**Camera quadcopter for inspection and survey crews**

**Who needs it**
- Small inspection and survey firms, buying from our catalogue. They drive to a site, fly a stabilised camera and pack up again, often alone.

**What it must do**
- Carry a 1.3 kg camera on our standard three-lug bayonet port (30 mm spigot, 12 V, 15 W).
- Give the camera a view forward and straight down, with no leg or skid ahead of its axis.
- Hover for 15 minutes with the camera and land with 20 % charge left.
- Give 80 N of thrust per rotor in short bursts, for gusts and climbs.
- Weigh at most 15 kg at take-off.

**Transport and landing**
- Packed without the camera, fit a case 0.8 × 0.8 × 0.6 m inside.
- On the ground, leave room for a camera 400 mm tall under the port.
- Survive a 1 m/s touchdown on level ground.
- Set up, pack away and change batteries without tools.

**Power**
- Use the packs we already sell: lithium polymer, 22.2 V, 12 Ah, 190 × 66 × 60 mm, 1.55 kg, XT90 socket.

**Environment**
- Years of sun, and the light rain that catches a crew on site.

**Business**
- 200 a year.
- Factory cost of €5,000 or less, without camera and packs.
- We are a machining and sheet-metal shop. We can't lay up or cure composites.
- Tooling money covers four moulds at most, all simple open-and-shut tools without sliding cores.

---

**What the brief asks of the rotors**

I budget 11 kg with packs, plus 1.3 kg of camera. Added up part by part, it comes nearer 12.2 kg, so I size hover at 32 N a rotor, which lifts 13 kg, between the two loaded weights. The bending case is 80 N on one motor.

Endurance sets the propeller. A 28 inch (711 mm) propeller needs about 1.2 N m at 2,300 rpm for 32 N. Four take 1.2 × 241 × 4 = 1.16 kW at the shafts. At 85 % drive efficiency, with 30 W for electronics and camera, that is 1.39 kW. A 22 inch propeller needs about 27 % more power for the same lift and hovers for 14.5 minutes, which fails.

Two packs in series give 44.4 V and 31 A in hover. In parallel the current would be 63 A, with heavier leads everywhere. The pair gives 12 Ah × 0.8 / 31.3 A = 18 minutes. A second pair would add 3.1 kg and break the 15 kg limit.

**Getting 1.76 m of rotors into a 0.8 m case**

The motors stand 525 mm from the centre. Neighbours are 742 mm apart, so the tips clear each other by 31 mm. With fixed arms and folded blades the machine still measures 850 mm square over its motors. Arms that unplug would fit, but the crew would open power connectors on every trip.

So each arm folds 90 degrees sideways at a joint 228 mm out, and the blades fold back along it. The motors then sit 391 mm from the centre. Turned so that the motors face the case's corners, the machine takes 660 mm over the motors and about 690 mm over the blades.

**The arm and its joint**

The arm is stock carbon tube, 30 × 28 mm. Aluminium tube of that size is equally stiff at 70 GPa, but adds 150 g over four arms. At the outer root clamp, 80 N × 399 mm = 32 N m gives 50 MPa and bends the arm 2.5 mm. With the motor on its end the arm rings near 26 Hz, below hover at 38 Hz, so the rotors pass through that speed as they spin up.

The joint is two turned 7075 halves on a coiled spring pin, closed by a threaded sleeve, M38 × 1.5. Full thrust puts 80 × 0.297 = 24 N m on it. Keeping the faces shut by clamping alone would need 24,000 / 17 = 1.4 kN, and a hand gives perhaps 0.5 kN. The sleeve therefore also works as a splint, with 0.1 mm of play over both barrels. An O-ring drags on it against unscrewing; a vibration test must show that this is enough, or the sleeve needs a catch.

**Motor, controller and propeller**

| Per rotor | Needed | Available |
|---|---|---|
| Hover | 1.2 N m | 1.76 N m steady (22 A × 0.08) |
| Full thrust, 3,600 rpm | 2.9 N m | 3.04 N m peak (38 A × 0.08) |

I buy the stator, winding and magnets as a frameless kit and turn the base and bell. That suits our lathes and the cost aim. Two 6900 bearings carry the shaft: the lower takes the thrust, the upper floats on a wave washer. The drive is direct, so there is no reducer.

The speed controller sits in a milled pod below the motor, on a thermal pad. The pod carries its heat into the airstream and also grips the arm.

Each blade pulls outward with an estimated 1,100 N. A steel bush seated in hub and strap takes that pull, so the pivot screw only clamps. Blades are moulded in PA6-GF30, 800 of each hand a year.

**A flat centre with two plates**

Two 2 mm plates of 7075, 36 mm apart, hold the arm stubs between milled saddles and caps. One arm at full thrust loads them as a couple of about 80 × 420 / 38 = 0.9 kN. Carbon sheet would be lighter, but our own laser cuts aluminium, which serves the cost aim. The upper plate is open in the middle, over the flight controller.

The cover and lower shell are moulded in ASA for the sun. With the two blades they use all four moulds. The shells part at the arms' axes, so each arm opening is two open notches. The remaining side holes are drilled in a jig, which keeps sliding cores out. The satellite receiver stands 100 mm above the cover, away from the power leads.

**Legs that are short in the case and long on site**

With legs short, the height is 529 mm and the port is 247 mm up. Fixed legs long enough for the camera would make it at least 682 mm high. So two tubes in each leg slide 205 mm between two fixed ones, which adds 197 mm of height at their 16 degree lean. One red lever clamps the slide; a second pins it when short.

I expect the clamp to slip at about 500 N. At 1 m/s, 13.5 kg carries 6.7 J, and two slipping legs absorb that in about 8 mm. The jaw wraps only one of each leg's two sliding tubes, so this needs a drop test.

**Packs below, camera in front**

The packs lie on a tray that slides into a bay under the shell. Two captive thumb screws hold it and serve as handles. The bay is cut sheet between four sawn posts.

Left open, the tray's end would have a hole 150 × 58 mm in front of the packs' plugs, and rain would run in. So a sheet cover with two more thumb screws closes it, and roof, front and sides are plain sheet. No gap above the tray's lip is over 1 mm wide; silicone fills the two holes of the cable tie on the roof. The floor stays open for air and drains. The video link on the roof has a sealed case with sealed-in leads.

Hanging the camera under the bay would balance better, but the skids would stand in its view. On a front bracket the port is at 232 mm, and the skids end at 223 mm. The price is 1.3 × 9.81 × 0.232 = 3 N m, so each front rotor lifts 2 N more than the mean and each rear one 2 N less. Four dampers of 5 N/mm put the camera's bounce near 19 Hz, well under hover speed. If they tore, nothing else would hold the camera, so a slack steel cord ties the port to the payload shelf. It lets port and camera, 1.36 kg, drop 20 mm, which gives 0.27 J. A springy stop within 1 mm then peaks at 2 × 0.27 J / 1 mm = 0.54 kN, on a cord made for 1 kN.

**Wiring, assembly and service**

The main leads run from an anti-spark plug on the bay wall to a distribution board between the plates. Each arm has a 40 A fuse. At 80 N each, four arms at 30 A and 0.7 A for electronics and camera would draw 120.7 A, past the battery plugs' 120 A. So the flight controller must add up the currents that the speed controllers report and hold the packs to 118 A. This limit isn't in the model yet, and it must be set lower if the sensors' error exceeds the 2 A left. At 118 A that leaves the rotors (118 − 0.7) / 120 = 98 % of their power, and all four together give 80 × 0.98^(2/3) = 79 N each, less as the packs' voltage sags. Each arm's leads run inside the tubes, with a loose twist in the stub for the fold.

Boards and arms go onto the bottom plate first, then the top plate, motors, lower shell, legs, bay and bracket. Cover, mast, propellers, packs and the tray's cover come last. Four screws free the cover. Four screws from below free a motor, and its phase leads have slack for lifting it. Bells and blade pairs are balanced by hand.

**Check against the brief**

- Camera 1.3 kg on the bayonet: to be tested. The port is rated for 2 kg, and a steel cord backs up the four dampers.
- Clear view: met, by 9 mm at the port's axis.
- Hover 15 minutes: 18 calculated at 13 kg, to be tested with the parachute on. At 15 kg the shafts need 23 % more, 1.43 kW, and the packs give 38.6 A: 12 Ah × 0.8 / 38.6 A = 14.9 minutes.
- 80 N a rotor: to be tested singly, just missed by all four together, which the 118 A limit holds to 79 N or less. Torque margin is 5 %, and the controller drops to 22 A after 10 s.
- 15 kg: to be weighed with the parachute on. Without it, 12.3 kg on budget and 13.5 kg with the parts added up.
- Case: met without parachute, about 690 × 690 × 529 mm. With it on the cover, the height must still be checked against 600 mm.
- 400 mm under the port: met, 444 mm with legs long.
- 1 m/s landing: to be tested.
- No tools for set-up, packing and batteries: met; sleeves, levers, thumb screws and plugs all work by hand.
- Our packs: met, two in series.
- Sun: ASA serves the shells; their ageing and that of the PA6 blades are to be tested.
- Light rain: to be tested. Motors and pods drain, the battery bay has no gap over 1 mm above the tray's lip, where an open end would leave 58 mm, and the video link is sealed.
- €5,000: not costed; parts and hours, with the parachute, must be priced before release. Stock tube, motor kits and laser-cut aluminium serve it.
- Four simple moulds, no composite work: met.

Two weak spots stay open. The arms resonate during spin-up, and would again if a rotor slowed to 26 Hz in flight, so the controllers need a lowest flight speed above that. The fold faces can open slightly at full thrust, where a hand's 0.5 kN falls short of the 1.4 kN that keeps them shut. The joint needs more clamping force, or a fatigue test that proves the sleeve as a splint. Battery plugs run close to their 120 A ratings when all rotors pull fully. With four rotors, losing one means losing the aircraft.

**A falling aircraft, missing thrust and warm packs**

The parachute isn't in the model below yet, and all three points hold up the aircraft's release:
- A parachute with its own trigger must stop the rotors and slow the fall; it costs money, hover time and part of the 1.5 kg left; taking all of that would bring hover under 15 minutes. Near the ground it can't open in time, so crews must also keep people out from under the aircraft. Its canopy, mounting, trigger and packed height have to be worked out.
- The limit on the packs' current costs thrust. Would the buyer accept that all four rotors together then fall just short of 80 N each?
- With roof and walls closed against rain, air reaches the packs only through the bay's floor, so pack cooling needs a test.

design.py (build123d, millimetres) builds the pieces and their assembly, and ends with product, the parts list, where each made piece names the folder of its shop programs. Its other words: bodies: what moves as one, the first standing still; joins: how the copies of a body hold; joints: a tree, each at 0 in the pose drawn; stops: copies that meet at the end of a range; couples: gears, screws, belts and cables; cables: drawn only; order: each copy with the way it comes from, and how far; show: about six seconds of the product at work; yearly: how many are made in a year; spec: the ratings, loads, sizes and flows of such a product; drives: what moves each axis; tools: tool points with their payload; balances: it walks, flies, swims or balances. Part 1 of 3:

FILE: design.py
"""Industrial quadcopter: folding arms, sliding legs, 28 inch folding propellers."""
import math

from build123d import *


CLEAR3, CLEAR4 = 3.4, 4.5  # clearance holes
PITCH = {3: 0.5, 4: 0.7}
BOND, GRIP = 0.1, 0.05  # play of a bonded socket, and of a clamp before it is drawn shut
PLATE_T, WALL_T, FRAME_T = 2, 1.5, 3

# Arms: radii from the centre, heights from the floor
ARM_Z, MOTOR_R, FOLD_R = 388, 525, 228
ARM_ANGLES = (45, 135, 225, 315)
ARM_D, ARM_BORE = 30, 28  # carbon twill tube 30 x 28 of 70 GPa: the arm's first mode is 26 Hz, under hover's 35 to 38, and full thrust bends it 2.5 mm
BONDED_BORE = ARM_D + 2 * BOND  # epoxy, 0.1 a side at least on the ground tube
CLOCK_D, CLOCK_L, CLOCK_EDGE, CLOCK_SEAT = 2, 6, 4.5, 1.98  # dowels ISO 2338 through the tubes' walls keep fold and motor upright
STUB_R = 78  # inner end of the stub
CLAMP_R, CLAMP_T, CLAMP_W, CLAMP_H, CLAMP_GAP, CLAMP_BOLT = (88, 122), 8, 46, 18, 0.5, 19

# Fold joint: z along the arm, from the butting faces
BARREL_D, CABLE_BORE = 34.3, 16
ROOT_L, ROOT_FLOOR, FITTING_L, FITTING_FLOOR = 40, 15, 39, 12
THREAD_D, THREAD_P, THREAD_FROM, THREAD_TO = 38, 1.5, -31.5, -22.5  # M38 x 1.5
THREAD_MINOR, SEAL_LEAD, RELIEF_W = 36.4, 3, 3  # the sleeve's crests clear the O-ring, and a cone of 18 degrees leads it into the bore
ROOT_COLLAR_D = 35.8
SEAL_Z, SEAL_D, SEAL_W, SEAL_CORD = -10, 32, 2, 1.5  # groove for O-ring 32 x 1.5
PIN_Y, PIN_D, PIN_L, KNUCKLE_R, TONGUE_W, FORK_W = 11.5, 4, 18, 4, 10, 10.2  # coiled spring pin ISO 8748, 4.3 when free
PIN_SEAT, PIN_FITTED = PIN_D - 0.02, PIN_D + 0.02  # it stays in the tighter fork, and drags in the tongue with about 2 N m
NOTCH_Y, NOTCH_DEPTH, NOTCH_R = 4.5, 6, 2  # room for the other half to swing
LEDGE_Y, TONGUE_PLAY = 14.5, 0.5  # folded, the tongue's flat back lies on a ledge in the fork; its round end swings clear
SLEEVE_MOUTH, SLEEVE_END, SLEEVE_D, SLEEVE_BORE, SLEEVE_LIP_D = -32, 42, 39, 34.4, 30.6
GRIP_D, GRIP_TO, GRIP_CONE, NOSE_L, NOSE_D = 42, -13, 5, 5, 35
FLUTES, FLUTE_D, FLUTE_DEPTH, KNURL = 6, 16, 1, (-2, 31)
SLEEVE_TRAVEL, FOLD_ANGLE = 40.5, 90

# Pod: x outward from the motor's axis, z from the arm's axis
POD_D, POD_BOTTOM, POD_TOP, KEEL_FLAT = 102, -14.5, 7, -17.5
POD_BORE, POD_FLOOR, PILOT_D, PILOT_Z = 96, -12.5, 98, 5.5
NECK_X, NECK_W, NECK_BLEND, SOCKET_X, SOCKET_D = -56, 35, 10, -106, 34.5
SOCKET_FLOOR, LEAD_HOLE_D, LEAD_HOLE_Z = -60, 12, -3
KEEL_W, KEEL_Z, KEEL_END, KEEL_BLEND, SLIT, SLIT_END = 16, -28, -81, 6, 3, -72
PINCH_X, PINCH_Z = (-100, -87), -23.5
LOCATE_X, LOCATE_SEAT, LOCATE_SPOT = -87, SOCKET_D / 2 - 0.4, 6.5  # the screw on top enters a hole in the tube
LINE_X, LINE_Z, LINE_W, LINE_DEPTH, LINE_SWEEP = (-78, -58), 0.5, 0.6, 0.4, (5, 30)  # the seam along each side of the socket, and down at its end
WEEP_X, WEEP_D = -44, 2.5  # drains the pod
MOUNT_R, LOBE_D, MOUNT_SEAT, MOUNT_BORE = 40, 10, -10, 8  # four M4 into the motor
PLATEAU, PLATEAU_Z, PAD_GAP, PAD_T, ESC_BOSS_D = (57, 33), -11, 1, 1.2, 6.5  # the pad is squeezed a sixth
ESC_SIZE, ESC_WINGS, ESC_HOLES, BOARD_T = (84, 42), (42, 80), (47, 23), 1.6  # the wings carry the capacitors
LAMP_W, LAMP_X, LAMP_TOP = 15, 45, -3

# Motor: z from the arm's axis
MOTOR_D, RIM_BORE, VENTS, VENT_CUTTER, VENT_SWEEP, VENT_R = 108, 104, 18, 16, 3, 57.5
BASE_FLANGE, BASE_RIM, BASE_VENT = 7.1, 15, (9, 12)
BASE_FLOOR, SPOKE_FLOOR = BASE_VENT[0], 8.5  # the gallery is level with the slots' sill, so rain runs out
STATOR_BORE, STATOR_SHOULDER, STATOR_D, STACK, SLOTS = 66, 69, 97, (20, 30), 36
TOWER_D, TOWER_TOP, TOWER_BORE, SPOKES, SPOKE_T, HUB_BORE = 28, 35, 19, 6, 3, 60
BEARING_BORE, BEARING_D, BEARING_W, LOWER_BEARING = 10, 22, 6, 9  # 6900
BEARING_SEAT, BEARING_SLIP = BEARING_D - 0.01, BEARING_D + 0.02  # the lower one takes the thrust in M7 with retaining compound, the upper floats in G7; k5 on the shaft
WAVE_SIZE, WAVE_GAP, WAVE_SET = (21.7, 17.5, 0.25), 1.2, 0.2  # a wave washer, 2 high when free, lifts the upper ring with 30 N
BEARING_SPAN, BEARING_SPACER_D = TOWER_TOP - LOWER_BEARING - 2 * BEARING_W, 13  # the spacer keeps the end screw's pull off the balls
SPACER_FLANGE = (TOWER_BORE - 0.4, 2)  # centres the spacer for the shaft
PHASE_HOLE_R, PHASE_HOLE_D, PHASE_SEAL_H, PHASE_PITCH_R, ARM_LEAD_D = 42, 12, 4, 2.6, 3.4  # the seal grips each lead, and stands above the slots
BELL_SKIRT, BELL_EDGE, BELL_CROWN, BELL_SEAT, BELL_SEAT_D, BELL_VENT, BELL_LINE = 15.8, 41.5, 42.5, 44.5, 40, (35, 39), 32.5
BELL_CEILING, RING_D, RING_Z, MAGNETS, AIR_GAP = 39.5, 105, (17, 31), 42, 0.5
COLLAR_D, SHAFT_PRESS, SHAFT_END_PLAY, POST_D = 13.5, 0.03, 0.5, 8  # the shaft ends short of the bearings' least stack

# Propeller
PROP_D, PIVOT_R, ROTOR_ANGLES = 711, 40, (127, 70, 123.5, 21)
HUB_D, HUB_FLANGE, HUB_ARM_W, HUB_ARM_H, HUB_BOSS_D, HUB_H, HUB_SCREWS = 38, 3, 12, 6, 16, 9, (15, 26)
BUSH_D, BUSH_BORE, WASHER_T, EYE_D, EYE_T, EYE_PLAY, STRAP_T, STRAP_W = 6, 4.1, 1.5, 24, 6.5, 0.05, 3, 14
WASHER_D, INSERT_D = 20, 10  # a bronze insert spreads the blade's 1100 N in its eye
PIVOT_STACK = EYE_T + 2 * WASHER_T
BUSH_PILOT, BUSH_PLAY, BUSH_LEAD = 1.5, 0.03, 0.3  # the bush's ends sit in hub and strap, so the blade's pull does not bend the screw
BUSH_L = PIVOT_STACK + 2 * BUSH_PILOT
STRAP_SEAT = BUSH_PILOT + 0.5  # deeper than the bush reaches, so the screw clamps the eye between its washers, with about 600 N
HUB_TOP = BELL_SEAT + HUB_H
STRAP_Z = HUB_TOP + PIVOT_STACK
BLADE_Z = STRAP_Z - WASHER_T - EYE_T / 2
BLADE_L, BLADE_STATIONS = PROP_D / 2 - PIVOT_R, 36
# from the pivot: span, leading edge y and z, trailing edge y and z, edge thickness, back, face
BLADE_ROWS = [(0, 11, 0, -11, 0, 5.2, 0.4, 0.4), (12, 11.5, 0, -12.5, 0, 5, 0.5, 0.5), (30, 13, 3, -20, -2.5, 2.2, 2.3, 1.3), (58, 14, 5.5, -35, -11.5, 0.9, 3.2, 0.5),
              (70, 14, 5.5, -38, -13, 0.9, 3.3, 0.3), (84, 14, 4.8, -37, -12.8, 0.9, 3.3, 0.2), (120, 14.5, 3, -31, -11, 0.9, 3, 0.2),
              (200, 15.5, -0.5, -20, -9, 0.9, 2.2, 0.2), (300, 16.5, -3.3, -6, -7.3, 0.9, 1.2, 0.1), (BLADE_L, 14, -4, -4, -7.2, 0.9, 0.8, 0.1)]
BLADE_FOLD, BLADE_SWING = 90, (140, 145)  # side by side; back to the post and forward to the strap

# Shell: z from the seam, which lies at the arms' axes
SHELL_PLAN = [(113, 48, 14), (132, 70, 8), (83, 119, 10)]  # a quarter: x, y, corner radius
SHELL_X, SHELL_Y, SHELL_T, SEAM, DRAFT = SHELL_PLAN[0][0], SHELL_PLAN[2][1], 2, 1, 1
FOAM_T = 1.5  # the seam squeezes its gaskets by a third
CORNER_R = sum(SHELL_PLAN[2][:2]) / math.sqrt(2)
LID_TOP, LID_CROWN_R, LID_EDGE = 29, 1800, 5
BELLY_Z, BELLY_Y, CHINE_Z, BELLY_EDGE = -48, 85, -25, 7
RECESS_X, RECESS_Y, RECESS_Z = 66, 89, -24
GROMMET_D, GROMMET_H, GROMMET_HOLE, GROMMET_BORE = 46, 3, 35, 28
LID_BLOCK, BLOCK_SCREW_X, BLOCK_SCREW_Y, BLOCK_TAP, LID_SCREW_Y = (16, 56, 8), 98, 10, 8, 22  # the lid is screwed to a block at each end
LID_SCREW_Z = CLAMP_H - LID_BLOCK[2] / 2
HEAD_LIFT = 0.03  # a screw's head seats by its rim on a drafted wall
FEED_AT, FEED_D, FEED_BORE, FEED_FLANGE, FEED_SLOT, GPS_HOLE = (0, -50), 35, 28, (41, 2), (36, 22), (24, -12, 5)  # cable ways; the battery plug passes the grommet

# Centre frame
DECK_PLAN = [(102, 52, 6), (112, 78, 4), (76, 114, 4)]
DECK_OPENING, DECK_WINDOW_D = (164, 164, 58), 44
FLOOR_Z = ARM_Z - CLAMP_H  # upper face of the bottom plate
PILLAR = (96, 38)
BAY_HANGERS, SHELL_POSTS, PDB_POST_R, DAMPERS = (60, 34), (30, 60), 34, (48, 15)
PDB_SIZE, PDB_POST_L, DAMPER_L, SHELL_POST_L, FC_TRAY = 84, 8, 20, 25, (108, 46)
XT_SIZE, XT_PITCH, XT_REACH = (16, 16, 8), 7.2, 15.4  # XT60: its body; between its pins, and from them to its mouth
FC_SIZE, PMU_SIZE, RADIO_SIZE, HUB_SIZE, RECEIVER_SIZE = (64, 42, 19), (34, 51, 14), (36, 56, 20), (40, 28, 12), (40, 24, 10)
SIDE_MODULE_X, END_MODULE_Y = 81, 78

# Legs: z along the leg from the skid's axis, y inward
SKID_Y, SKID_Z, LEAN, LEG_D, LEG_BORE = 213, 13, 16, 18, 16  # roll-wrapped carbon tube 18 x 16
INNER_X, OUTER_X, SLIDE = 30, 53, 0.1  # the inner tubes are ground, and slide with that play
CROSS_Z, CROSS_T, CROSS_W, CROSS_END, CROSS_EAR, CROSS_PINCH, CROSS_WAIST = (30, 110), 10, 24, 70, 13, 65.5, (28, 16)
JAW_CUT_X = -14.5  # frees the front jaw, so that the lever wraps it round one sliding tube
YOKE_Z, YOKE_T, YOKE_W, YOKE_JAW, YOKE_PINCH, TONGUE, LOCK_Z = 325, 12, 22, 13, 17, (14, 20), 339
HEAD_Z, HEAD_BAR, HEAD_FLOOR, HEAD_D, HEAD_BACK, TAB_W, TAB_Z, TAB_T = 338, 354, 358, 23, 22, 25, 331, 12
TAB_SCREWS, RIB_T, RIB_Z = (8.5, 350), 10, 346
SPACER_L, HEAD_SCREW_X, HEAD_ROWS, HEAD_SCREW_ROOM = 5, 36, (109, 98), 7.2  # the screws' heads stand in the top plate
LEG_BLOCK, LEG_BLOCK_HOLES = (12, 20, 2 * CLAMP_H), (-2, 3)  # the legs' screws pass blocks that hand a side load to both plates; x of these screws and of the block's own
HEAD_TOP = FLOOR_Z - PLATE_T - SPACER_L
TEE_D, TEE_W, TEE_SOCKET_D, TEE_SHOULDER, TEE_FLOOR, TEE_TAPER, TEE_SLIT = 23, 13, 22, 18, 16, (7, 14), 1
TEE_EAR, TEE_EAR_H, TEE_EAR_W, TEE_PINCH = 18, 8, 13, [(0, 12.5), (13.8, 26)]
SKID_L, CAP_L, CAP_DEPTH, CAP_D, CAP_GROOVE_D, CAP_GROOVE, TYRE_W = 436, 30, 25, 23, 21, (6, 24), 12
ROD_Z, ROD_X, ROD_D, ROD_L, COLLAR_H, ROD_LUG_D, ROD_LUG_L, ROD_EAR = 232, 72, 8, 288, 12, 12, 10, (11, 19)
COLLAR_BACK = 1.5  # the ring is thicker opposite its slit
LEVER_L, LEVER_ANGLES = 17, (8, -58)
WHIP_Z, WHIP_D, BLADE_AERIAL, AERIAL_AT = (241, 335), 9, (9, 4, 98), (-33, 357.3)
LEG_TRAVEL = YOKE_Z - CROSS_Z[1] - CROSS_T

# Battery bay and payload bracket
BAY_X, BAY_Y, BAY_Z, BAY_H, POST_SIZE, BAY_RIM = 102, 85, 248, 68, (20, 10), 1.5
POST_END_HOLE, POST_SIDE_HOLE, BAY_WALL_Y, BAY_TABS, BAY_TAB_W = 4.5, 10, 83, (-50, 0, 50), 20
PACK_SIZE, PACK_PAD, RUNNER, BELT_W, BELT_T = (190, 66, 60), (180, 50, 3), (196, 6), 20, 1  # 6S 12 Ah packs with foam between them
TRAY_W, TRAY_LIP, TRAY_EAR = 149, 8, (18, 14)
TRAY_NOSE, GUIDE, GUIDE_PLAY, GUIDE_LEAD = 8, (7, 5), 0.3, (8, 1.5)  # side guides from post to post, and lead-ins
FERRULE_SHANK, FERRULE = 5.5, (8, 4)  # the thumb screws are captive in the tray's ears and in its cover, and are their handles
COVER_GAP = 0.3  # round the cover that closes the bay above the tray's lip
PLUG_X, PLUG_Z, PLUG_SIZE, PLUG_SCREWS = -58, 278, (20, 11, 32), 22
PLUG_NOSE, PLUG_TAP = (10, 16, 7), 8  # XT90
PACK_PLUG, PACK_PLUG_Z = (11, 26, 20), 44
MAIN_LEAD_D, LEAD_TIE_AT, BAND_W, BAND_T = 5, (6, -64), 2.5, 1  # a cable tie on the roof takes the pull of the main leads
FRAME_Y, RAIL_H, KNEE_X, NOSE_AT, NOSE_W, BRACE_X, BRACE_W = 72, 9, 222, (271, 258), 15, 168, 6
SHELF_Z, SHELF_X, SHELF_SCREW, SHELF_FOOT, SHELF_CHEEK = 273, (112, 267), (260, 265), (125, 60), (229, 252)
TIE_D, TIE_X = 6, (165, 215)
GIMBAL_AT, GIMBAL_SIZE, GIMBAL_SCREWS, GIMBAL_TAP = (232, 0), (44, 44, 10), (24, 34), 7
BAYONET_D, BAYONET_H, BAYONET_LUG, PORT_DAMPER = 30, 6, (3, 12, 2.5), (10, 10)  # three lugs take the gimbal's lock ring; the dampers tune it to about 19 Hz
CORD_D, CORD_EYE, CORD_HOLES = 1.5, (8, 3.2, 1), (215, 199)  # catches the port if the dampers tear: its eyes' outside, bore and thickness; x of its screws in port and shelf
BAY_TOP = BAY_Z + BAY_H + PLATE_T
TRAY_Z = BAY_Z + PLATE_T
POST_Y = BAY_Y - POST_SIZE[1] / 2
FRAME_X = BAY_X + WALL_T
FRAME_HOLES = [(x, BAY_TOP - RAIL_H / 2) for x in TIE_X] + [NOSE_AT, SHELF_SCREW]

# Mast
MAST_Y, MAST_X, MAST_D, MAST_SOCKET, PUCK_Z, PUCK_D, PUCK_H = 140, 9, 6, 8, 517, 63, 12
SEAT_D, SEAT_T, SEAT_BOSS = 50, 3, (28, 12, 7)
FOOT_Z, FOOT_H, FOOT_W, FOOT_SCREWS = 371, 14, 32, (3.5, 10.5)
MAST_BLOCK, MAST_BLOCK_SCREW = (19, 16, 15), (5.5, 108)  # on the bottom plate: the foot is bolted to it through the shell

# Supply and drive
VOLTS, ARM_AMPS, ARM_FUSE = 44.4, 30, 40  # what one arm draws at full thrust, and its fuse
RATED_AMPS, PEAK_AMPS, TORQUE_PER_AMP = 22, 38, 0.08  # in the phases of a 120 KV motor; the controller's shunt holds them to the peak
RPM, THRUST = 3600, 80  # the controller governs the speed; this takes 2.9 N m; hover with payload is 32 N at 2300 rpm and 1.2 N m

UP, DOWN = (Align.CENTER, Align.CENTER, Align.MIN), (Align.CENTER, Align.CENTER, Align.MAX)
ALONG_X, ALONG_Y = Rot(0, 90, 0), Rot(-90, 0, 0)


def four(x, y):
    return [(x, y), (-x, y), (-x, -y), (x, -y)]


def polar(r, degrees):
    return r * math.cos(math.radians(degrees)), r * math.sin(math.radians(degrees))


def at(z):
    return Plane.XY.offset(z)


def lathe_section(points):
    """A half section from (diameter, z) corners."""
    with BuildSketch(Plane.XZ) as section:
        Polygon(*[(d / 2, z) for d, z in points], align=None)
    return section.sketch.faces()


def rounded_plan(quarter, inset=0):
    """An outline that is symmetric both ways, from the (x, y, radius) corners of one quarter."""
    half = quarter + [(-x, y, r) for x, y, r in reversed(quarter)]
    corners = half + [(-x, -y, r) for x, y, r in half]
    with BuildSketch() as plan:
        Polygon(*[c[:2] for c in corners], align=None)
        for x, y, r in corners:
            fillet(plan.vertices().sort_by_distance((x, y, 0))[0], r)
        if inset:
            offset(amount=-inset)
    return plan.sketch


def near(sketch, points):
    return [sketch.vertices().sort_by_distance((*p, 0))[0] for p in points]


def on_circle(sketch, r):
    return [v for v in sketch.vertices() if abs(math.hypot(v.X, v.Y) - r) < 1e-3]


def tapped_hole(m, depth):
    """A blind tapped hole that runs from z = 0 toward -z."""
    core = m - PITCH[m]
    with BuildPart() as hole:
        revolve(lathe_section([(0, 0), (m, 0), (m, -depth), (core, -depth), (core, -depth - 2), (0, -depth - 2 - 0.3 * core)]), Axis.Z)
    return hole.part


# ---------------------------------------------------------------- standard parts
def hex_key(af, top, depth):
    with BuildSketch(at(top - depth)) as key:
        RegularPolygon(af / 2, 6, major_radius=False)
    return key.sketch


def shank(m, length):
    return [(0, -length), (0.77 * m, -length), (m, 0.12 * m - length), (m, 0)]


def make_cap_screw(m, length):
    head, key = {3: (5.5, 2.5), 4: (7, 3)}[m]
    with BuildPart() as screw:
        revolve(lathe_section(shank(m, length) + [(head, 0), (head, 0.9 * m), (0.9 * head, m), (0, m)]), Axis.Z)
        extrude(hex_key(key, m, 0.55 * m), m, mode=Mode.SUBTRACT)
    return screw.part


def make_button_screw(m, length):
    head, high, key = 1.9 * m, 0.55 * m, {3: 2, 4: 2.5}[m]
    with BuildPart() as screw:
        revolve(lathe_section(shank(m, length) + [(head, 0), (head, 0.15 * high), (0.84 * head, 0.62 * high), (0.48 * head, high), (0, high)]), Axis.Z)
        extrude(hex_key(key, high, 0.65 * high), m, mode=Mode.SUBTRACT)
    return screw.part


def make_low_screw():
    with BuildPart() as screw:
        revolve(lathe_section(shank(3, 8) + [(6, 0), (6, 0.5), (5.4, 0.8), (0, 0.8)]), Axis.Z)
        extrude(hex_key(1.5, 0.8, 1.6), 2, mode=Mode.SUBTRACT)
    return screw.part


def make_lock_nut():
    with BuildPart() as nut:
        extrude(hex_key(5.5, 0, 0), 2.4)
        Cylinder(2.6, 4, align=UP)
        Cylinder(1.5, 4, align=UP, mode=Mode.SUBTRACT)
    return nut.part


def make_tube(outside, bore, length):
    with BuildPart() as tube:
        Cylinder(outside / 2, length, align=UP)
        Cylinder(bore / 2, length, align=UP, mode=Mode.SUBTRACT)
    return tube.part


def make_standoff(m, length):
    with BuildPart() as standoff:
        extrude(hex_key({3: 5.5, 4: 7}[m], 0, 0), length)
        Cylinder(m / 2, length, align=UP, mode=Mode.SUBTRACT)
    return standoff.part


def make_o_ring():
    with BuildPart() as ring:
        Torus((SEAL_D + SEAL_CORD) / 2, SEAL_CORD / 2)
    return ring.part


def make_spring_pin():
    with BuildPart() as pin:
        Cylinder(PIN_FITTED / 2, PIN_L, align=UP)
        chamfer(pin.edges().filter_by(GeomType.CIRCLE), 0.3)
        Cylinder(PIN_D / 4, PIN_L, align=UP, mode=Mode.SUBTRACT)
    return pin.part


def make_dowel():
    with BuildPart() as pin:
        Cylinder(CLOCK_D / 2, CLOCK_L, align=UP)
        chamfer(pin.edges().filter_by(GeomType.CIRCLE), 0.1 * CLOCK_D)
    return pin.part


def make_arm_tube(length, holes):
    """Holes are (z, side, diameter); side 1 is underneath."""
    with BuildPart() as tube:
        add(make_tube(ARM_D, ARM_BORE, length))
        for z, side, d in holes:
            with Locations(Pos(0, 0, z) * Rot(0, 90 * side, 0)):
                Cylinder(d / 2, ARM_D, align=UP, mode=Mode.SUBTRACT)
    return tube.part


def make_wave_washer():
    outside, bore, t = WAVE_SIZE

    def section(angle):
        z = (WAVE_GAP + WAVE_SET - t) * (1 - math.cos(math.radians(3 * angle))) / 2
        return Wire.make_polygon([(*polar(d / 2, angle), z + h) for d, h in ((bore, 0), (outside, 0), (outside, t), (bore, t))])
    with BuildPart() as washer:
        for start in (0, 120, 240):
            add(Solid.make_loft([section(start + a) for a in range(0, 121, 10)]))
    return washer.part


def make_grommet(bore, hole, flange, high, inner_flange):
    """The wall lies between z = -SHELL_T and 0."""
    with BuildPart() as grommet:
        revolve(lathe_section([(bore, -SHELL_T - 2), (inner_flange, -SHELL_T - 2), (inner_flange, -SHELL_T), (hole, -SHELL_T), (hole, 0), (flange, 0), (flange, high), (bore, high)]), Axis.Z)
        fillet(grommet.edges().group_by(Axis.Z)[-1].sort_by(SortBy.RADIUS)[-1], high / 2)
    return grommet.part


def make_feed_grommet():
    d, t = FEED_FLANGE
    with BuildPart() as grommet:
        with Locations((0, 0, t / 2), (0, 0, -SHELL_T - t / 2)):
            Cylinder(d / 2, t)
        fillet(grommet.edges(), 0.4 * t)
        Cylinder(FEED_D / 2, SHELL_T, align=DOWN)
        with Locations((0, 0, t)):
            Cylinder(FEED_BORE / 2, SHELL_T + 2 * t, align=DOWN, mode=Mode.SUBTRACT)
        fillet([e for e in grommet.edges().filter_by(GeomType.CIRCLE) if abs(e.radius - FEED_BORE / 2) < 0.01], 0.2 * t)
    return grommet.part


def make_lead_bush(hole, length):
    with BuildPart() as bush:
        revolve(lathe_section([(hole - 3, 1), (hole + 1.6, 1), (hole + 1.6, 0), (hole, 0), (hole, -length), (hole - 3, -length)]), Axis.Z)
    return bush.part


def make_phase_seal():
    with BuildPart() as seal:
        Cylinder(PHASE_HOLE_D / 2, BASE_FLOOR - PILOT_Z, align=DOWN)
        Cylinder(PHASE_HOLE_D / 2 + 0.8, PHASE_SEAL_H, align=UP)
        with PolarLocations(PHASE_PITCH_R, 3):
            Cylinder(ARM_LEAD_D / 2, 4 * PHASE_SEAL_H, mode=Mode.SUBTRACT)
    return seal.part


def make_ferrule():
    d, high = FERRULE
    with BuildPart() as ferrule:
        revolve(lathe_section([(3.2, -WALL_T), (FERRULE_SHANK, -WALL_T), (FERRULE_SHANK, 0), (d, 0), (d, high), (3.2, high)]), Axis.Z)
    return ferrule.part


def make_thumb_screw():
    with BuildPart() as screw:
        revolve(lathe_section(shank(3, 8) + [(3, FERRULE[1]), (11, FERRULE[1]), (12, 4.5), (12, 10.5), (11, 11), (0, 11)]), Axis.Z)
        with Locations((0, 0, 7.5)), PolarLocations(6, 24):
            Box(0.6, 0.6, 7, rotation=(0, 0, 45), mode=Mode.SUBTRACT)
    return screw.part


def make_lever():
    with BuildPart() as lever:
        revolve(lathe_section(shank(4, 16) + [(8, 0), (8, 3), (11, 4), (11, 9), (10, 10), (0, 10)]), Axis.Z)
        with BuildSketch(at(5)):
            SlotCenterPoint((LEVER_L / 2, 0), (LEVER_L, 0), 3.6)
            with Locations((LEVER_L, 0)):
                Circle(2.8)
        extrude(amount=3.8)
        extrude(hex_key(3, 10, 2.5), 3, mode=Mode.SUBTRACT)
    return lever.part


# ---------------------------------------------------------------- fold joint
def notch_sketch(side, lug):
    """End view of the room beside the knuckle: side is the sign of its x, 1 or -1, and lug the knuckle's width."""
    with BuildSketch() as notch:
        with Locations((side * (lug / 2 + BARREL_D / 4), NOTCH_Y + BARREL_D / 4)):
            RectangleRounded(BARREL_D / 2, BARREL_D / 2, NOTCH_R)
    return notch.sketch


def knuckle_waste(way, depth):
    """What is cut right across the end of a fitting, seen along the pin; way is the side of the butting face on which its body lies."""
    with BuildSketch(Plane.YZ) as waste:
        with Locations((0, -way * KNUCKLE_R)):
            Rectangle(2 * BARREL_D, 2 * KNUCKLE_R)
        with Locations((PIN_Y + KNUCKLE_R + 2, way * depth / 2)):
            Rectangle(4, depth)
        with Locations((PIN_Y, 0)):
            Circle(KNUCKLE_R, mode=Mode.SUBTRACT)
    return waste.sketch


def tongue_room():
    """End view of the fork's floor, up to the ledge."""
    with BuildSketch() as room:
        RectangleRounded(FORK_W, LEDGE_Y, NOTCH_R, align=(Align.CENTER, Align.MIN))
    return room.sketch


CLOCK_Z = (-ROOT_FLOOR - CLOCK_EDGE, FITTING_FLOOR + CLOCK_EDGE)  # in the root fitting, in the arm fitting


def make_root_fitting():
    socket, a, b = BONDED_BORE, THREAD_FROM, THREAD_TO
    with BuildPart() as fitting:
        revolve(lathe_section([(socket + 1, -ROOT_L), (ROOT_COLLAR_D - 1, -ROOT_L), (ROOT_COLLAR_D, 0.5 - ROOT_L), (ROOT_COLLAR_D, a), (THREAD_D, a),
                               (THREAD_D, b), (BARREL_D, b), (BARREL_D, SEAL_Z - SEAL_W / 2), (SEAL_D, SEAL_Z - SEAL_W / 2),
                               (SEAL_D, SEAL_Z + SEAL_W / 2), (BARREL_D, SEAL_Z + SEAL_W / 2), (BARREL_D, KNUCKLE_R + 1), (CABLE_BORE, KNUCKLE_R + 1), (CABLE_BORE, -ROOT_FLOOR),
                               (socket, -ROOT_FLOOR), (socket, 0.5 - ROOT_L)]), Axis.Z)
        extrude(knuckle_waste(-1, KNUCKLE_R), BARREL_D, both=True, mode=Mode.SUBTRACT)
        with BuildSketch(at(-KNUCKLE_R)):
            add([notch_sketch(side, PIN_L) for side in (1, -1)])
            Rectangle(FORK_W, BARREL_D, align=(Align.CENTER, Align.MIN))
        extrude(amount=BARREL_D, mode=Mode.SUBTRACT)
        with BuildSketch(at(-KNUCKLE_R)):
            add(tongue_room())
        extrude(amount=-TONGUE_PLAY, mode=Mode.SUBTRACT)
        with Locations(Pos(0, PIN_Y, 0) * ALONG_X):
            Cylinder(PIN_SEAT / 2, BARREL_D, mode=Mode.SUBTRACT)
        with Locations(Pos(0, 0, CLOCK_Z[0]) * ALONG_X):
            Cylinder(CLOCK_SEAT / 2, BARREL_D, align=UP, mode=Mode.SUBTRACT)
    return fitting.part


def make_arm_fitting():
    socket = BONDED_BORE
    with BuildPart() as fitting:
        revolve(lathe_section([(CABLE_BORE, -KNUCKLE_R - 1), (BARREL_D, -KNUCKLE_R - 1), (BARREL_D, FITTING_L - 0.5), (BARREL_D - 1, FITTING_L), (socket + 1, FITTING_L),
                               (socket, FITTING_L - 0.5), (socket, FITTING_FLOOR), (CABLE_BORE, FITTING_FLOOR)]), Axis.Z)
        extrude(knuckle_waste(1, NOTCH_DEPTH), BARREL_D, both=True, mode=Mode.SUBTRACT)
        with BuildSketch(at(NOTCH_DEPTH)):
            add([notch_sketch(side, TONGUE_W) for side in (1, -1)])
        extrude(amount=-BARREL_D, mode=Mode.SUBTRACT)
        with Locations(Pos(0, PIN_Y, 0) * ALONG_X):
            Cylinder(PIN_D / 2, BARREL_D, mode=Mode.SUBTRACT)
        with Locations(Pos(0, 0, CLOCK_Z[1]) * ALONG_X):
            Cylinder(CLOCK_SEAT / 2, BARREL_D, align=UP, mode=Mode.SUBTRACT)
    return fitting.part


SLEEVE_OUTSIDE = [(NOSE_D, SLEEVE_END), (SLEEVE_D, SLEEVE_END - NOSE_L), (SLEEVE_D, GRIP_TO + GRIP_CONE), (GRIP_D, GRIP_TO), (GRIP_D, SLEEVE_MOUTH + 1), (GRIP_D - 2, SLEEVE_MOUTH)]
SLEEVE_RELIEF = (THREAD_D + 0.4, THREAD_TO + 0.5, THREAD_TO + 0.5 + RELIEF_W)  # diameter, from, to


def make_lock_sleeve():
    d, a, b = SLEEVE_RELIEF
    with BuildPart() as sleeve:
        revolve(lathe_section(SLEEVE_OUTSIDE + [(THREAD_D + 0.6, SLEEVE_MOUTH), (THREAD_D, SLEEVE_MOUTH + 0.3), (THREAD_D, a), (d, a), (d, b), (THREAD_MINOR, b),
                                                (SLEEVE_BORE, b + SEAL_LEAD), (SLEEVE_BORE, FITTING_L), (SLEEVE_LIP_D, FITTING_L), (SLEEVE_LIP_D, SLEEVE_END)]), Axis.Z)
        with BuildSketch(at(SLEEVE_MOUTH)), PolarLocations((GRIP_D + FLUTE_D) / 2 - FLUTE_DEPTH, FLUTES):
            Circle(FLUTE_D / 2)
        extrude(amount=GRIP_TO + GRIP_CONE - SLEEVE_MOUTH, mode=Mode.SUBTRACT)
    return sleeve.part


def root_clamp(hole):
    with BuildPart() as clamp:
        with BuildSketch():
            with Locations((0, CLAMP_GAP)):
                Rectangle(CLAMP_W, CLAMP_H - CLAMP_GAP, align=(Align.CENTER, Align.MIN))
            Circle(ARM_D / 2, mode=Mode.SUBTRACT)
        extrude(amount=CLAMP_T / 2, both=True)
        with Locations(*[Pos(x, 0, 0) * ALONG_Y for x in (CLAMP_BOLT, -CLAMP_BOLT)]):
            Cylinder(hole / 2, CLAMP_H, align=UP, mode=Mode.SUBTRACT)
    return clamp.part


def make_root_saddle():
    with BuildPart() as saddle:
        add(root_clamp(3))
        with Locations(ALONG_Y):
            Cylinder(CLOCK_SEAT / 2, CLAMP_H, align=UP, mode=Mode.SUBTRACT)
    return saddle.part


def make_root_cap():
    return root_clamp(CLEAR3)


# ---------------------------------------------------------------- pod and motor
MOUNTS = [polar(MOUNT_R, a) for a in ARM_ANGLES]


def pod_plan():
    with BuildSketch() as plan:
        Circle(POD_D / 2)
        Rectangle(-NECK_X, NECK_W, align=(Align.MAX, Align.CENTER))
        fillet([v for v in on_circle(plan, POD_D / 2) if v.X < 0 and abs(v.Y) > 1], NECK_BLEND)
    return plan.sketch


def pod_room():
    with BuildSketch() as room:
        Circle(POD_BORE / 2)
        with PolarLocations(MOUNT_R + LOBE_D, 4, 45):
            SlotCenterToCenter(2 * LOBE_D, LOBE_D, mode=Mode.SUBTRACT)
        fillet([v for v in on_circle(room, POD_BORE / 2) if abs(v.Y) > 1], 4)
    return room.sketch


def socket_outline():
    """Seen from the arm: y across, z up."""
    with BuildSketch() as outline:
        Circle(SOCKET_D / 2)
        Rectangle(KEEL_W, -KEEL_Z, align=(Align.CENTER, Align.MAX))
        fillet([v for v in on_circle(outline, SOCKET_D / 2) if v.Y < -1], KEEL_BLEND)
        fillet(outline.vertices().group_by(Axis.Y)[0], 1)
    return outline.sketch


def lamp_notch(play=0):
    with BuildSketch() as notch:
        with Locations((LAMP_X + play, 0)):
            RectangleRounded(LAMP_W, LAMP_W - 2 * play, 3, align=(Align.MIN, Align.CENTER))
    return notch.sketch


LINE_R = SOCKET_D / 2 - LINE_DEPTH + VENT_CUTTER / 2


def seam_along():
    """Seen from above, as a disc cutter leaves it."""
    with BuildSketch() as seam, Locations((sum(LINE_X) / 2 + 1.5, 0)), GridLocations(0, 2 * LINE_R, 1, 2):
        SlotCenterToCenter(LINE_X[1] - LINE_X[0] - 3, VENT_CUTTER)
    return seam.sketch


def seam_down():
    """Seen from the arm."""
    first, last = LINE_SWEEP
    with BuildSketch() as seam:
        for start in (-last, 180 + first):
            SlotArc(CenterArc((0, 0), LINE_R, start, last - first, mode=Mode.PRIVATE), VENT_CUTTER)
    return seam.sketch


def make_pod():
    with BuildPart() as pod:
        extrude(at(POD_BOTTOM) * pod_plan(), POD_TOP - POD_BOTTOM)
        extrude(Plane.YZ.offset(SOCKET_X) * socket_outline(), NECK_X - SOCKET_X)
        with Locations((KEEL_END, 0, KEEL_FLAT)):
            Box(-KEEL_END, NECK_W, NECK_W, align=(Align.MIN, Align.CENTER, Align.MAX), mode=Mode.SUBTRACT)
        extrude(at(POD_FLOOR) * pod_room(), POD_TOP - POD_FLOOR, mode=Mode.SUBTRACT)
        with Locations((0, 0, PILOT_Z)):
            Cylinder(PILOT_D / 2, POD_TOP, align=UP, mode=Mode.SUBTRACT)
        with BuildSketch(at(POD_FLOOR)):
            RectangleRounded(*PLATEAU, 4)
        extrude(amount=PLATEAU_Z - POD_FLOOR)
        with BuildSketch(at(PLATEAU_Z)), GridLocations(*ESC_HOLES, 2, 2):
            Circle(ESC_BOSS_D / 2)
        extrude(amount=PAD_GAP)
        with Locations((0, 0, POD_BOTTOM)):
            with GridLocations(*ESC_HOLES, 2, 2):
                Cylinder(1.5, -POD_BOTTOM, align=UP, mode=Mode.SUBTRACT)
            with Locations(*MOUNTS):
                Cylinder(CLEAR4 / 2, POD_TOP - POD_BOTTOM, align=UP, mode=Mode.SUBTRACT)
                Cylinder(MOUNT_BORE / 2, MOUNT_SEAT - POD_BOTTOM, align=UP, mode=Mode.SUBTRACT)
            with Locations((WEEP_X, 0)):
                Cylinder(WEEP_D / 2, POD_FLOOR - POD_BOTTOM, align=UP, mode=Mode.SUBTRACT)
        extrude(at(POD_BOTTOM) * lamp_notch(), LAMP_TOP - POD_BOTTOM, mode=Mode.SUBTRACT)
        with Locations(Pos(SOCKET_X, 0, 0) * ALONG_X):
            Cylinder((ARM_D + GRIP) / 2, SOCKET_FLOOR - SOCKET_X, align=UP, mode=Mode.SUBTRACT)
            Cone((ARM_D + GRIP) / 2 + 0.5, (ARM_D + GRIP) / 2 - 0.5, 1, align=UP, mode=Mode.SUBTRACT)
        with Locations(Pos(SOCKET_FLOOR, 0, LEAD_HOLE_Z) * ALONG_X):
            Cylinder(LEAD_HOLE_D / 2, 16, align=UP, mode=Mode.SUBTRACT)
        with BuildSketch(at(KEEL_Z)):
            SlotCenterPoint(((SOCKET_X + SLIT_END) / 2, 0), (SLIT_END, 0), SLIT)
        extrude(amount=-KEEL_Z - ARM_D / 2 + 1, mode=Mode.SUBTRACT)
        with Locations(*[Pos(x, 0, PINCH_Z) * ALONG_Y for x in PINCH_X]):
            Cylinder(1.5, KEEL_W, align=UP, mode=Mode.SUBTRACT)
            Cylinder(CLEAR3 / 2, KEEL_W, align=DOWN, mode=Mode.SUBTRACT)
        with Locations((LOCATE_X, 0, LOCATE_SEAT)):
            Cylinder(LOCATE_SPOT / 2, 1, align=UP, mode=Mode.SUBTRACT)
            Cylinder(1.5, LOCATE_SEAT, align=DOWN, mode=Mode.SUBTRACT)
        extrude(at(LINE_Z - LINE_W / 2) * seam_along(), LINE_W, mode=Mode.SUBTRACT)
        extrude(Plane.YZ.offset(LINE_X[0]) * seam_down(), LINE_W, dir=(-1, 0, 0), mode=Mode.SUBTRACT)
    return pod.part


def make_lamp_window():
    with BuildPart() as window:
        with BuildSketch(at(POD_BOTTOM)):
            add(lamp_notch(BOND))
            Circle(POD_D / 2, mode=Mode.INTERSECT)
        extrude(amount=LAMP_TOP - POD_BOTTOM)
    return window.part


def vent_sketch():
    """A ring of cooling slots, as a disc cutter leaves them."""
    with BuildSketch() as vents:
        for k in range(VENTS):
            SlotArc(CenterArc((0, 0), VENT_R, 360 * k / VENTS - VENT_SWEEP / 2, VENT_SWEEP, mode=Mode.PRIVATE), VENT_CUTTER)
    return vents.sketch


def base_gallery():
    with BuildSketch() as gallery:
        Circle(RIM_BORE / 2)
        Circle(STATOR_SHOULDER / 2 + 0.5, mode=Mode.SUBTRACT)
        with PolarLocations(MOUNT_R - LOBE_D / 2, 4, 45):
            SlotCenterToCenter(LOBE_D, LOBE_D, mode=Mode.SUBTRACT)
        fillet([v for v in on_circle(gallery, STATOR_SHOULDER / 2 + 0.5) if abs(v.Y) > 1], 3.2)
    return gallery.sketch


def base_pockets():
    with BuildSketch() as pockets:
        Circle(HUB_BORE / 2)
        Circle(TOWER_D / 2 + 0.5, mode=Mode.SUBTRACT)
        with PolarLocations(HUB_BORE / 4, SPOKES):
            Rectangle(HUB_BORE / 2 + 2, SPOKE_T, mode=Mode.SUBTRACT)
        fillet(pockets.vertices(), 4.2)
    return pockets.sketch


BASE_TOP_SIDE = [(TOWER_D - 1, TOWER_TOP), (TOWER_D, TOWER_TOP - 0.5), (TOWER_D, STACK[1]), (STATOR_BORE - GRIP - 1, STACK[1]), (STATOR_BORE - GRIP, STACK[1] - 0.5),
                 (STATOR_BORE - GRIP, STACK[0]), (STATOR_SHOULDER, STACK[0]), (STATOR_SHOULDER, BASE_RIM), (MOTOR_D - 1, BASE_RIM), (MOTOR_D, BASE_RIM - 0.5)]
BASE_UNDERSIDE = [(PILOT_D - BOND - 0.8, PILOT_Z), (PILOT_D - BOND, PILOT_Z + 0.4), (PILOT_D - BOND, BASE_FLANGE), (MOTOR_D - 2, BASE_FLANGE), (MOTOR_D, BASE_FLANGE + 1)]
LOWER_SEAT = [(BEARING_SEAT + 1, PILOT_Z), (BEARING_SEAT, PILOT_Z + 0.5), (BEARING_SEAT, LOWER_BEARING + BEARING_W)]
WAVE_Z = TOWER_TOP - BEARING_W - WAVE_GAP
UPPER_SEAT = [(BEARING_SLIP + 1, TOWER_TOP), (BEARING_SLIP, TOWER_TOP - 0.5), (BEARING_SLIP, WAVE_Z)]


def make_motor_base():
    with BuildPart() as base:
        revolve(lathe_section(BASE_TOP_SIDE + BASE_UNDERSIDE[::-1] + LOWER_SEAT + [(TOWER_BORE, LOWER_SEAT[-1][1]), (TOWER_BORE, UPPER_SEAT[-1][1])] + UPPER_SEAT[::-1]), Axis.Z)
        extrude(at(BASE_FLOOR) * base_gallery(), BASE_RIM - BASE_FLOOR, mode=Mode.SUBTRACT)
        extrude(at(SPOKE_FLOOR) * base_pockets(), STACK[1] - SPOKE_FLOOR, mode=Mode.SUBTRACT)
        extrude(at(BASE_VENT[0]) * vent_sketch(), BASE_VENT[1] - BASE_VENT[0], mode=Mode.SUBTRACT)
        with Locations(*[(x, y, PILOT_Z) for x, y in MOUNTS]):
            Cylinder(2, BASE_RIM - PILOT_Z, align=UP, mode=Mode.SUBTRACT)
        with Locations((PHASE_HOLE_R, 0, PILOT_Z)):
            Cylinder(PHASE_HOLE_D / 2, BASE_RIM - PILOT_Z, align=UP, mode=Mode.SUBTRACT)
    return base.part


BELL_OUTSIDE = [(BELL_SEAT_D - 1, BELL_SEAT), (BELL_SEAT_D, BELL_SEAT - 0.5), (BELL_SEAT_D, BELL_CROWN), (MOTOR_D - 2, BELL_EDGE), (MOTOR_D, BELL_EDGE - 1)]
BELL_INSIDE = [(RING_D + BOND + 0.6, BELL_SKIRT), (RING_D + BOND, BELL_SKIRT + 0.3), (RING_D + BOND, RING_Z[1]), (RIM_BORE, RING_Z[1]), (RIM_BORE, BELL_CEILING)]


def make_bell():
    line = [(MOTOR_D, BELL_LINE + 1), (MOTOR_D - 1, BELL_LINE + 1), (MOTOR_D - 1, BELL_LINE), (MOTOR_D, BELL_LINE)]
    with BuildPart() as bell:
        revolve(lathe_section([(BEARING_BORE, BELL_SEAT)] + BELL_OUTSIDE + line + [(MOTOR_D, BELL_SKIRT)] + BELL_INSIDE + [(BEARING_BORE, BELL_CEILING)]), Axis.Z)
        extrude(at(BELL_VENT[0]) * vent_sketch(), BELL_VENT[1] - BELL_VENT[0], mode=Mode.SUBTRACT)
        with Locations((0, 0, BELL_CEILING)), GridLocations(*HUB_SCREWS, 2, 2):
            Cylinder(1.5, BELL_SEAT - BELL_CEILING, align=UP, mode=Mode.SUBTRACT)
    return bell.part


SHAFT_FOOT = LOWER_BEARING + SHAFT_END_PLAY
SHAFT_LOWER = [(BEARING_BORE - 1, SHAFT_FOOT), (BEARING_BORE, SHAFT_FOOT + 0.5), (BEARING_BORE, TOWER_TOP), (COLLAR_D, TOWER_TOP)]
SHAFT_UPPER = [(POST_D - 1, STRAP_Z), (POST_D, STRAP_Z - 0.5), (POST_D, BELL_SEAT), (BEARING_BORE - 1, BELL_SEAT), (BEARING_BORE + SHAFT_PRESS, BELL_SEAT - 1),
               (BEARING_BORE + SHAFT_PRESS, BELL_CEILING), (COLLAR_D, BELL_CEILING)]
SHAFT_TAP, SHAFT_DRILL = 10.5, 12.5


def make_shaft():
    def hole(z, way):
        return [(4, z), (4, z + way * SHAFT_TAP), (3.3, z + way * SHAFT_TAP), (3.3, z + way * SHAFT_DRILL), (0, z + way * (SHAFT_DRILL + 1))]
    with BuildPart() as shaft:
        revolve(lathe_section(SHAFT_LOWER + SHAFT_UPPER[::-1] + hole(STRAP_Z, -1) + hole(SHAFT_FOOT, 1)[::-1]), Axis.Z)
    return shaft.part


def make_bearing_spacer():
    with BuildPart() as spacer:
        Cylinder(BEARING_SPACER_D / 2, BEARING_SPAN, align=UP)
        with Locations((0, 0, BEARING_SPAN / 2)):
            Cylinder(SPACER_FLANGE[0] / 2, SPACER_FLANGE[1])
        Cylinder((BEARING_BORE + BOND) / 2, BEARING_SPAN, align=UP, mode=Mode.SUBTRACT)
    return spacer.part


def stator_teeth():
    with BuildSketch() as teeth, PolarLocations((STATOR_BORE + STATOR_D) / 4, SLOTS):
        Rectangle((STATOR_D - STATOR_BORE) / 2 - 1, 3)
    return teeth.sketch


def make_stator():
    with BuildPart() as stator:
        with BuildSketch(at(STACK[0])):
            Circle(STATOR_D / 2)
            Circle(STATOR_D / 2 - 1.5, mode=Mode.SUBTRACT)
            with PolarLocations(STATOR_D / 2, SLOTS, 180 / SLOTS):
                Rectangle(4, 1.8, mode=Mode.SUBTRACT)
            add(stator_teeth())
            Circle(STATOR_BORE / 2 + 3)
            Circle(STATOR_BORE / 2, mode=Mode.SUBTRACT)
        extrude(amount=STACK[1] - STACK[0])
    return stator.part


def make_winding():
    with BuildPart() as winding:
        with BuildSketch(at(STACK[0] - 3)), PolarLocations((STATOR_BORE + STATOR_D) / 4 + 0.75, SLOTS):
            Rectangle(10, 6)
        extrude(amount=STACK[1] - STACK[0] + 6)
        extrude(at(STACK[0]) * stator_teeth(), STACK[1] - STACK[0], mode=Mode.SUBTRACT)
        with BuildSketch(at(STACK[0] - 4)):
            Circle(PHASE_HOLE_R + 2)
            Circle(PHASE_HOLE_R - 3, mode=Mode.SUBTRACT)
        extrude(amount=1.5)
    return winding.part


def make_magnet_ring():
    with BuildPart() as ring:
        with BuildSketch(at(RING_Z[0])):
            Circle(RING_D / 2)
            Circle(RING_D / 2 - 1.5, mode=Mode.SUBTRACT)
        extrude(amount=RING_Z[1] - RING_Z[0])
        with BuildSketch(at(STACK[0] - 0.5)), PolarLocations(STATOR_D / 2 + AIR_GAP, MAGNETS):
            Rectangle(2.2, 6, align=(Align.MIN, Align.CENTER))
        extrude(amount=STACK[1] - STACK[0] + 1)
    return ring.part


ESC_FEED, ESC_PHASES, ESC_SIGNAL = [(-35, 5.5), (-35, -5.5)], [(33.5, y) for y in (11, 0, -11)], (-36, 15)  # plus and minus; A, B and C; the control socket
TERMINAL_PINS, TERMINAL_PIN_D, TERMINAL_H = 5.87, 1.85, 3  # M3 board terminals, 50 A, for ring lugs


def make_speed_controller():
    with BuildPart() as board:
        with BuildSketch() as plan:
            RectangleRounded(*ESC_SIZE, 3)
            RectangleRounded(*ESC_WINGS, 3)
            fillet(near(plan, four(ESC_WINGS[0] / 2, ESC_SIZE[1] / 2)), 2)
            with GridLocations(*ESC_HOLES, 2, 2):
                Circle(1.6, mode=Mode.SUBTRACT)
            with Locations(*ESC_FEED, *ESC_PHASES):
                Circle(1.6, mode=Mode.SUBTRACT)
                with GridLocations(TERMINAL_PINS, TERMINAL_PINS, 2, 2):
                    Circle(TERMINAL_PIN_D / 2, mode=Mode.SUBTRACT)
        extrude(amount=BOARD_T)
    return board.part


PDB_POSTS = [polar(PDB_POST_R, a) for a in (0, 90, 180, 270)]
PDB_FEED, PDB_AUX, XH_MOUTH = [(-6, 0), (6, 0)], (0, 20), (9.2, 3.5)  # plus and minus from the packs; the power module's side-entry JST XH, and the reach and height of its mouth


def make_power_board():
    with BuildPart() as board:
        with BuildSketch():
            RegularPolygon(PDB_SIZE / 2, 8, major_radius=False, rotation=22.5)
            with Locations(*PDB_POSTS):
                Circle(1.6, mode=Mode.SUBTRACT)
            with Locations(*PDB_FEED):
                Circle(2.2, mode=Mode.SUBTRACT)
            with PolarLocations(PDB_SIZE / 2 - XT_REACH, 4, ARM_ANGLES[0]), GridLocations(0, XT_PITCH, 1, 2):
                Circle(1.35, mode=Mode.SUBTRACT)
        extrude(amount=BOARD_T)
    return board.part


def make_arm_socket():
    """x = 0 is the mouth."""
    long, wide, high = XT_SIZE
    with BuildPart() as socket:
        Box(long, wide, high, align=(Align.MAX, Align.CENTER, Align.MIN))
        chamfer(socket.edges().filter_by(Axis.X).group_by(Axis.Z)[-1], 1.5)
        with Locations((0, 0, high / 2)):
            Box(8, wide - 3, high - 3, align=(Align.MAX, Align.CENTER, Align.CENTER), mode=Mode.SUBTRACT)
    return socket.part


def make_arm_plug():
    long, wide, high = XT_SIZE
    with BuildPart() as plug, Locations((0, 0, high / 2)):
        Box(long - 4, wide, high, align=(Align.MIN, Align.CENTER, Align.CENTER))
        Box(8, wide - 3, high - 3 + GRIP, align=(Align.MAX, Align.CENTER, Align.CENTER))
    return plug.part


def make_thermal_pad():
    with BuildPart() as pad:
        with BuildSketch():
            RectangleRounded(*PLATEAU, 4)
            with GridLocations(*ESC_HOLES, 2, 2):
                Circle(ESC_BOSS_D / 2 + 0.2, mode=Mode.SUBTRACT)
        extrude(amount=PAD_T)
    return pad.part

# ---------------------------------------------------------------- propeller
def hub_plan(flange):
    with BuildSketch() as plan:
        Rectangle(2 * PIVOT_R, HUB_ARM_W)
        with GridLocations(2 * PIVOT_R, 0, 2, 1):
            Circle(HUB_BOSS_D / 2)
        if flange:
            Circle(HUB_D / 2)
        fillet([v for v in plan.vertices() if abs(abs(v.Y) - HUB_ARM_W / 2) < 1e-3], 3.2)
    return plan.sketch


def make_hub():
    with BuildPart() as hub:
        extrude(hub_plan(True), HUB_FLANGE)
        extrude(hub_plan(False), HUB_ARM_H)
        with GridLocations(2 * PIVOT_R, 0, 2, 1):
            Cylinder(HUB_BOSS_D / 2, HUB_H, align=UP)
            Cylinder(2, HUB_H, align=UP, mode=Mode.SUBTRACT)
        with Locations((0, 0, HUB_H)), GridLocations(2 * PIVOT_R, 0, 2, 1):
            Cylinder(BUSH_D / 2, BUSH_PILOT, align=DOWN, mode=Mode.SUBTRACT)
        Cylinder((POST_D + GRIP) / 2, HUB_H, align=UP, mode=Mode.SUBTRACT)
        with GridLocations(*HUB_SCREWS, 2, 2):
            Cylinder(CLEAR3 / 2, HUB_H, align=UP, mode=Mode.SUBTRACT)
    return hub.part


def make_strap():
    with BuildPart() as strap:
        with BuildSketch():
            SlotCenterToCenter(2 * PIVOT_R, STRAP_W)
            Circle(2.1, mode=Mode.SUBTRACT)
            with GridLocations(2 * PIVOT_R, 0, 2, 1):
                Circle(CLEAR4 / 2, mode=Mode.SUBTRACT)
            with GridLocations(PIVOT_R, 0, 2, 1):
                SlotOverall(22, 4, mode=Mode.SUBTRACT)
        extrude(amount=STRAP_T)
        with GridLocations(2 * PIVOT_R, 0, 2, 1):
            Cylinder(BUSH_D / 2, STRAP_SEAT, align=UP, mode=Mode.SUBTRACT)
    return strap.part


def make_pivot_bush():
    with BuildPart() as bush:
        add(make_tube(BUSH_D - BUSH_PLAY, BUSH_BORE, BUSH_L))
        chamfer(bush.edges().filter_by(GeomType.CIRCLE).group_by(SortBy.RADIUS)[-1], BUSH_LEAD)
    return bush.part


INSERT_OUTSIDE = [(INSERT_D - 0.6, EYE_T), (INSERT_D - GRIP, EYE_T - 0.3), (INSERT_D - GRIP, 0)]


def make_blade_insert():
    with BuildPart() as insert:
        revolve(lathe_section(INSERT_OUTSIDE + [(BUSH_D + EYE_PLAY, 0), (BUSH_D + EYE_PLAY, EYE_T)]), Axis.Z)
    return insert.part


def blade_stations():
    """The rows at even steps along the span."""
    for k in range(BLADE_STATIONS + 1):
        x = BLADE_L * k / BLADE_STATIONS
        a, b = next(pair for pair in zip(BLADE_ROWS, BLADE_ROWS[1:]) if pair[1][0] >= x - 1e-6)
        yield [p + (q - p) * (x - a[0]) / (b[0] - a[0]) for p, q in zip(a, b)]


def aerofoil(hand, x, nose_y, nose_z, tail_y, tail_z, edge, back, face):
    chord = [(0, 0), (0.06, 0.52), (0.16, 0.86), (0.32, 1), (0.55, 0.84), (0.78, 0.48), (1, 0)]  # share of the chord, share of the thickness
    upper, lower = ([(x, hand * (nose_y + t * (tail_y - nose_y)), nose_z + t * (tail_z - nose_z) + way * (edge / 2 + h * full)) for t, h in chord] for way, full in ((1, back), (-1, face)))
    knots = [t for t, h in chord]
    return Wire([Edge.make_spline(upper, parameters=knots), Edge.make_line(upper[-1], lower[-1]), Edge.make_spline(lower, parameters=knots), Edge.make_line(lower[0], upper[0])])


def blade(hand, drilled):
    with BuildPart() as part:
        add(Solid.make_loft([aerofoil(hand, *row) for row in blade_stations()]))
        Cylinder(EYE_D / 2, EYE_T)
        if drilled:
            Cylinder(INSERT_D / 2, EYE_T, mode=Mode.SUBTRACT)
    return part.part


def make_blade_ccw(drilled=True):
    return blade(1, drilled)


def make_blade_cw(drilled=True):
    return blade(-1, drilled)


# ---------------------------------------------------------------- shell and centre frame
def arm_holes():
    return [Rot(0, 0, a) * Pos(CORNER_R, 0, 0) * ALONG_X for a in ARM_ANGLES]


def lid_form(inset):
    with BuildPart() as form:
        extrude(at(SEAM / 2) * rounded_plan(SHELL_PLAN, inset), LID_TOP + 1, taper=DRAFT)
        with Locations((0, 0, LID_TOP - LID_CROWN_R)):
            Sphere(LID_CROWN_R - inset, rotation=(90, 0, 0), mode=Mode.INTERSECT)
        fillet(form.faces().sort_by(Axis.Z)[-1].edges(), LID_EDGE - inset)
    return form.part


def wall(plan, z):
    """Where the drafted outside of a wall lies at that height; plan is its place at the seam."""
    return plan - (abs(z) - SEAM / 2) * math.tan(math.radians(DRAFT))


LID_HOLES = [Rot(0, 0, turn) * Pos(wall(SHELL_X, LID_SCREW_Z), y, LID_SCREW_Z) * ALONG_X for turn in (0, 180) for y in (LID_SCREW_Y, -LID_SCREW_Y)]


def make_lid(drilled=True):
    with BuildPart() as lid:
        add(lid_form(0))
        add(lid_form(SHELL_T), mode=Mode.SUBTRACT)
        with Locations(*arm_holes()):
            Cylinder(GROMMET_HOLE / 2, 10, mode=Mode.SUBTRACT)
        if drilled:
            with Locations(*LID_HOLES):
                Cylinder(CLEAR3 / 2, 10, mode=Mode.SUBTRACT)
    return lid.part


BLOCK_X = wall(SHELL_X - SHELL_T, CLAMP_H) - LID_BLOCK[0] / 2
BLOCK_SCREWS = [(BLOCK_SCREW_X, y) for y in (BLOCK_SCREW_Y, -BLOCK_SCREW_Y)]
BLOCK_HOLES = [Pos(LID_BLOCK[0] / 2, y, 0) * ALONG_X for y in (LID_SCREW_Y, -LID_SCREW_Y)]


def make_lid_block():
    hole = tapped_hole(3, BLOCK_TAP)
    with BuildPart() as block:
        Box(*LID_BLOCK)
        with Locations(*BLOCK_HOLES):
            add(hole, mode=Mode.SUBTRACT)
        with Locations(*[(x - BLOCK_X, y) for x, y in BLOCK_SCREWS]):
            Cylinder(1.5, LID_BLOCK[2], mode=Mode.SUBTRACT)
    return block.part


def belly_form(inset):
    rise = (CHINE_Z - BELLY_Z) / (SHELL_Y - BELLY_Y)
    with BuildPart() as form:
        extrude(at(-SEAM / 2) * rounded_plan(SHELL_PLAN, inset), BELLY_Z - 1, taper=DRAFT)
        with BuildSketch(Plane.YZ) as keel:
            side = [(BELLY_Y, BELLY_Z), (SHELL_Y + 10, CHINE_Z + 10 * rise), (SHELL_Y + 10, 10)]
            Polygon(*side, *[(-y, z) for y, z in reversed(side)], align=None)
            fillet(keel.vertices().group_by(Axis.Y)[0], 24)
            if inset:
                offset(amount=-inset)
        extrude(amount=2 * SHELL_X, both=True, mode=Mode.INTERSECT)
        walls = [f for f in form.faces() if abs(f.normal_at().Z) < 0.03]
        fillet([e for f in walls for e in f.edges() if e.bounding_box().max.Z < CHINE_Z / 2], BELLY_EDGE - inset)
        with BuildSketch(at(RECESS_Z + inset)), GridLocations(0, 2 * RECESS_Y + 40, 1, 2):
            RectangleRounded(2 * (RECESS_X + inset), 40 + 2 * inset, 3 + inset)
        extrude(amount=-30, taper=-DRAFT, mode=Mode.SUBTRACT)
    return form.part


HEAD_MOUNTS = [p for y in HEAD_ROWS for p in four(HEAD_SCREW_X, y)]
SHELL_POST_FOOT = FLOOR_Z - PLATE_T - SHELL_POST_L
MAST_HOLES = [(0, FOOT_Z + z - ARM_Z, CLEAR3) for z in FOOT_SCREWS] + [GPS_HOLE]  # x, z, diameter


def make_lower_shell(drilled=True):
    with BuildPart() as shell:
        add(belly_form(0))
        add(belly_form(SHELL_T), mode=Mode.SUBTRACT)
        with Locations((0, 0, BELLY_Z)):  # bosses and holes underneath
            with Locations(*four(*SHELL_POSTS)):
                Cylinder(6, SHELL_POST_FOOT - ARM_Z - BELLY_Z, align=UP)
                Cylinder(CLEAR3 / 2, 10, mode=Mode.SUBTRACT)
            with Locations(*four(*BAY_HANGERS)):
                Cylinder(4.4, 10, mode=Mode.SUBTRACT)
            with Locations(FEED_AT):
                Cylinder(FEED_D / 2, 10, mode=Mode.SUBTRACT)
        with Locations(*[(x, y, RECESS_Z + 1) for x, y in HEAD_MOUNTS]):
            Cylinder(4.3, 2.2, mode=Mode.SUBTRACT)
        with Locations(*arm_holes()):
            Cylinder(GROMMET_HOLE / 2, 10, mode=Mode.SUBTRACT)
        for x, z, d in MAST_HOLES if drilled else []:
            with Locations(Pos(x, SHELL_Y, z) * ALONG_Y):
                Cylinder(d / 2, 10, mode=Mode.SUBTRACT)
    return shell.part


def gasket(axis):
    """The run of the seam between two arms that lies furthest along that axis."""
    with BuildPart() as strip:
        with BuildSketch() as seam:
            add(rounded_plan(SHELL_PLAN))
            add(rounded_plan(SHELL_PLAN, SHELL_T), mode=Mode.SUBTRACT)
            with PolarLocations(CORNER_R, 4, 45):
                Rectangle(10, GROMMET_HOLE, mode=Mode.SUBTRACT)
        extrude(seam.sketch.faces().sort_by(axis)[-1], FOAM_T, dir=(0, 0, 1))
    return strip.part


def make_end_gasket():
    return gasket(Axis.X)


def make_side_gasket():
    return gasket(Axis.Y)
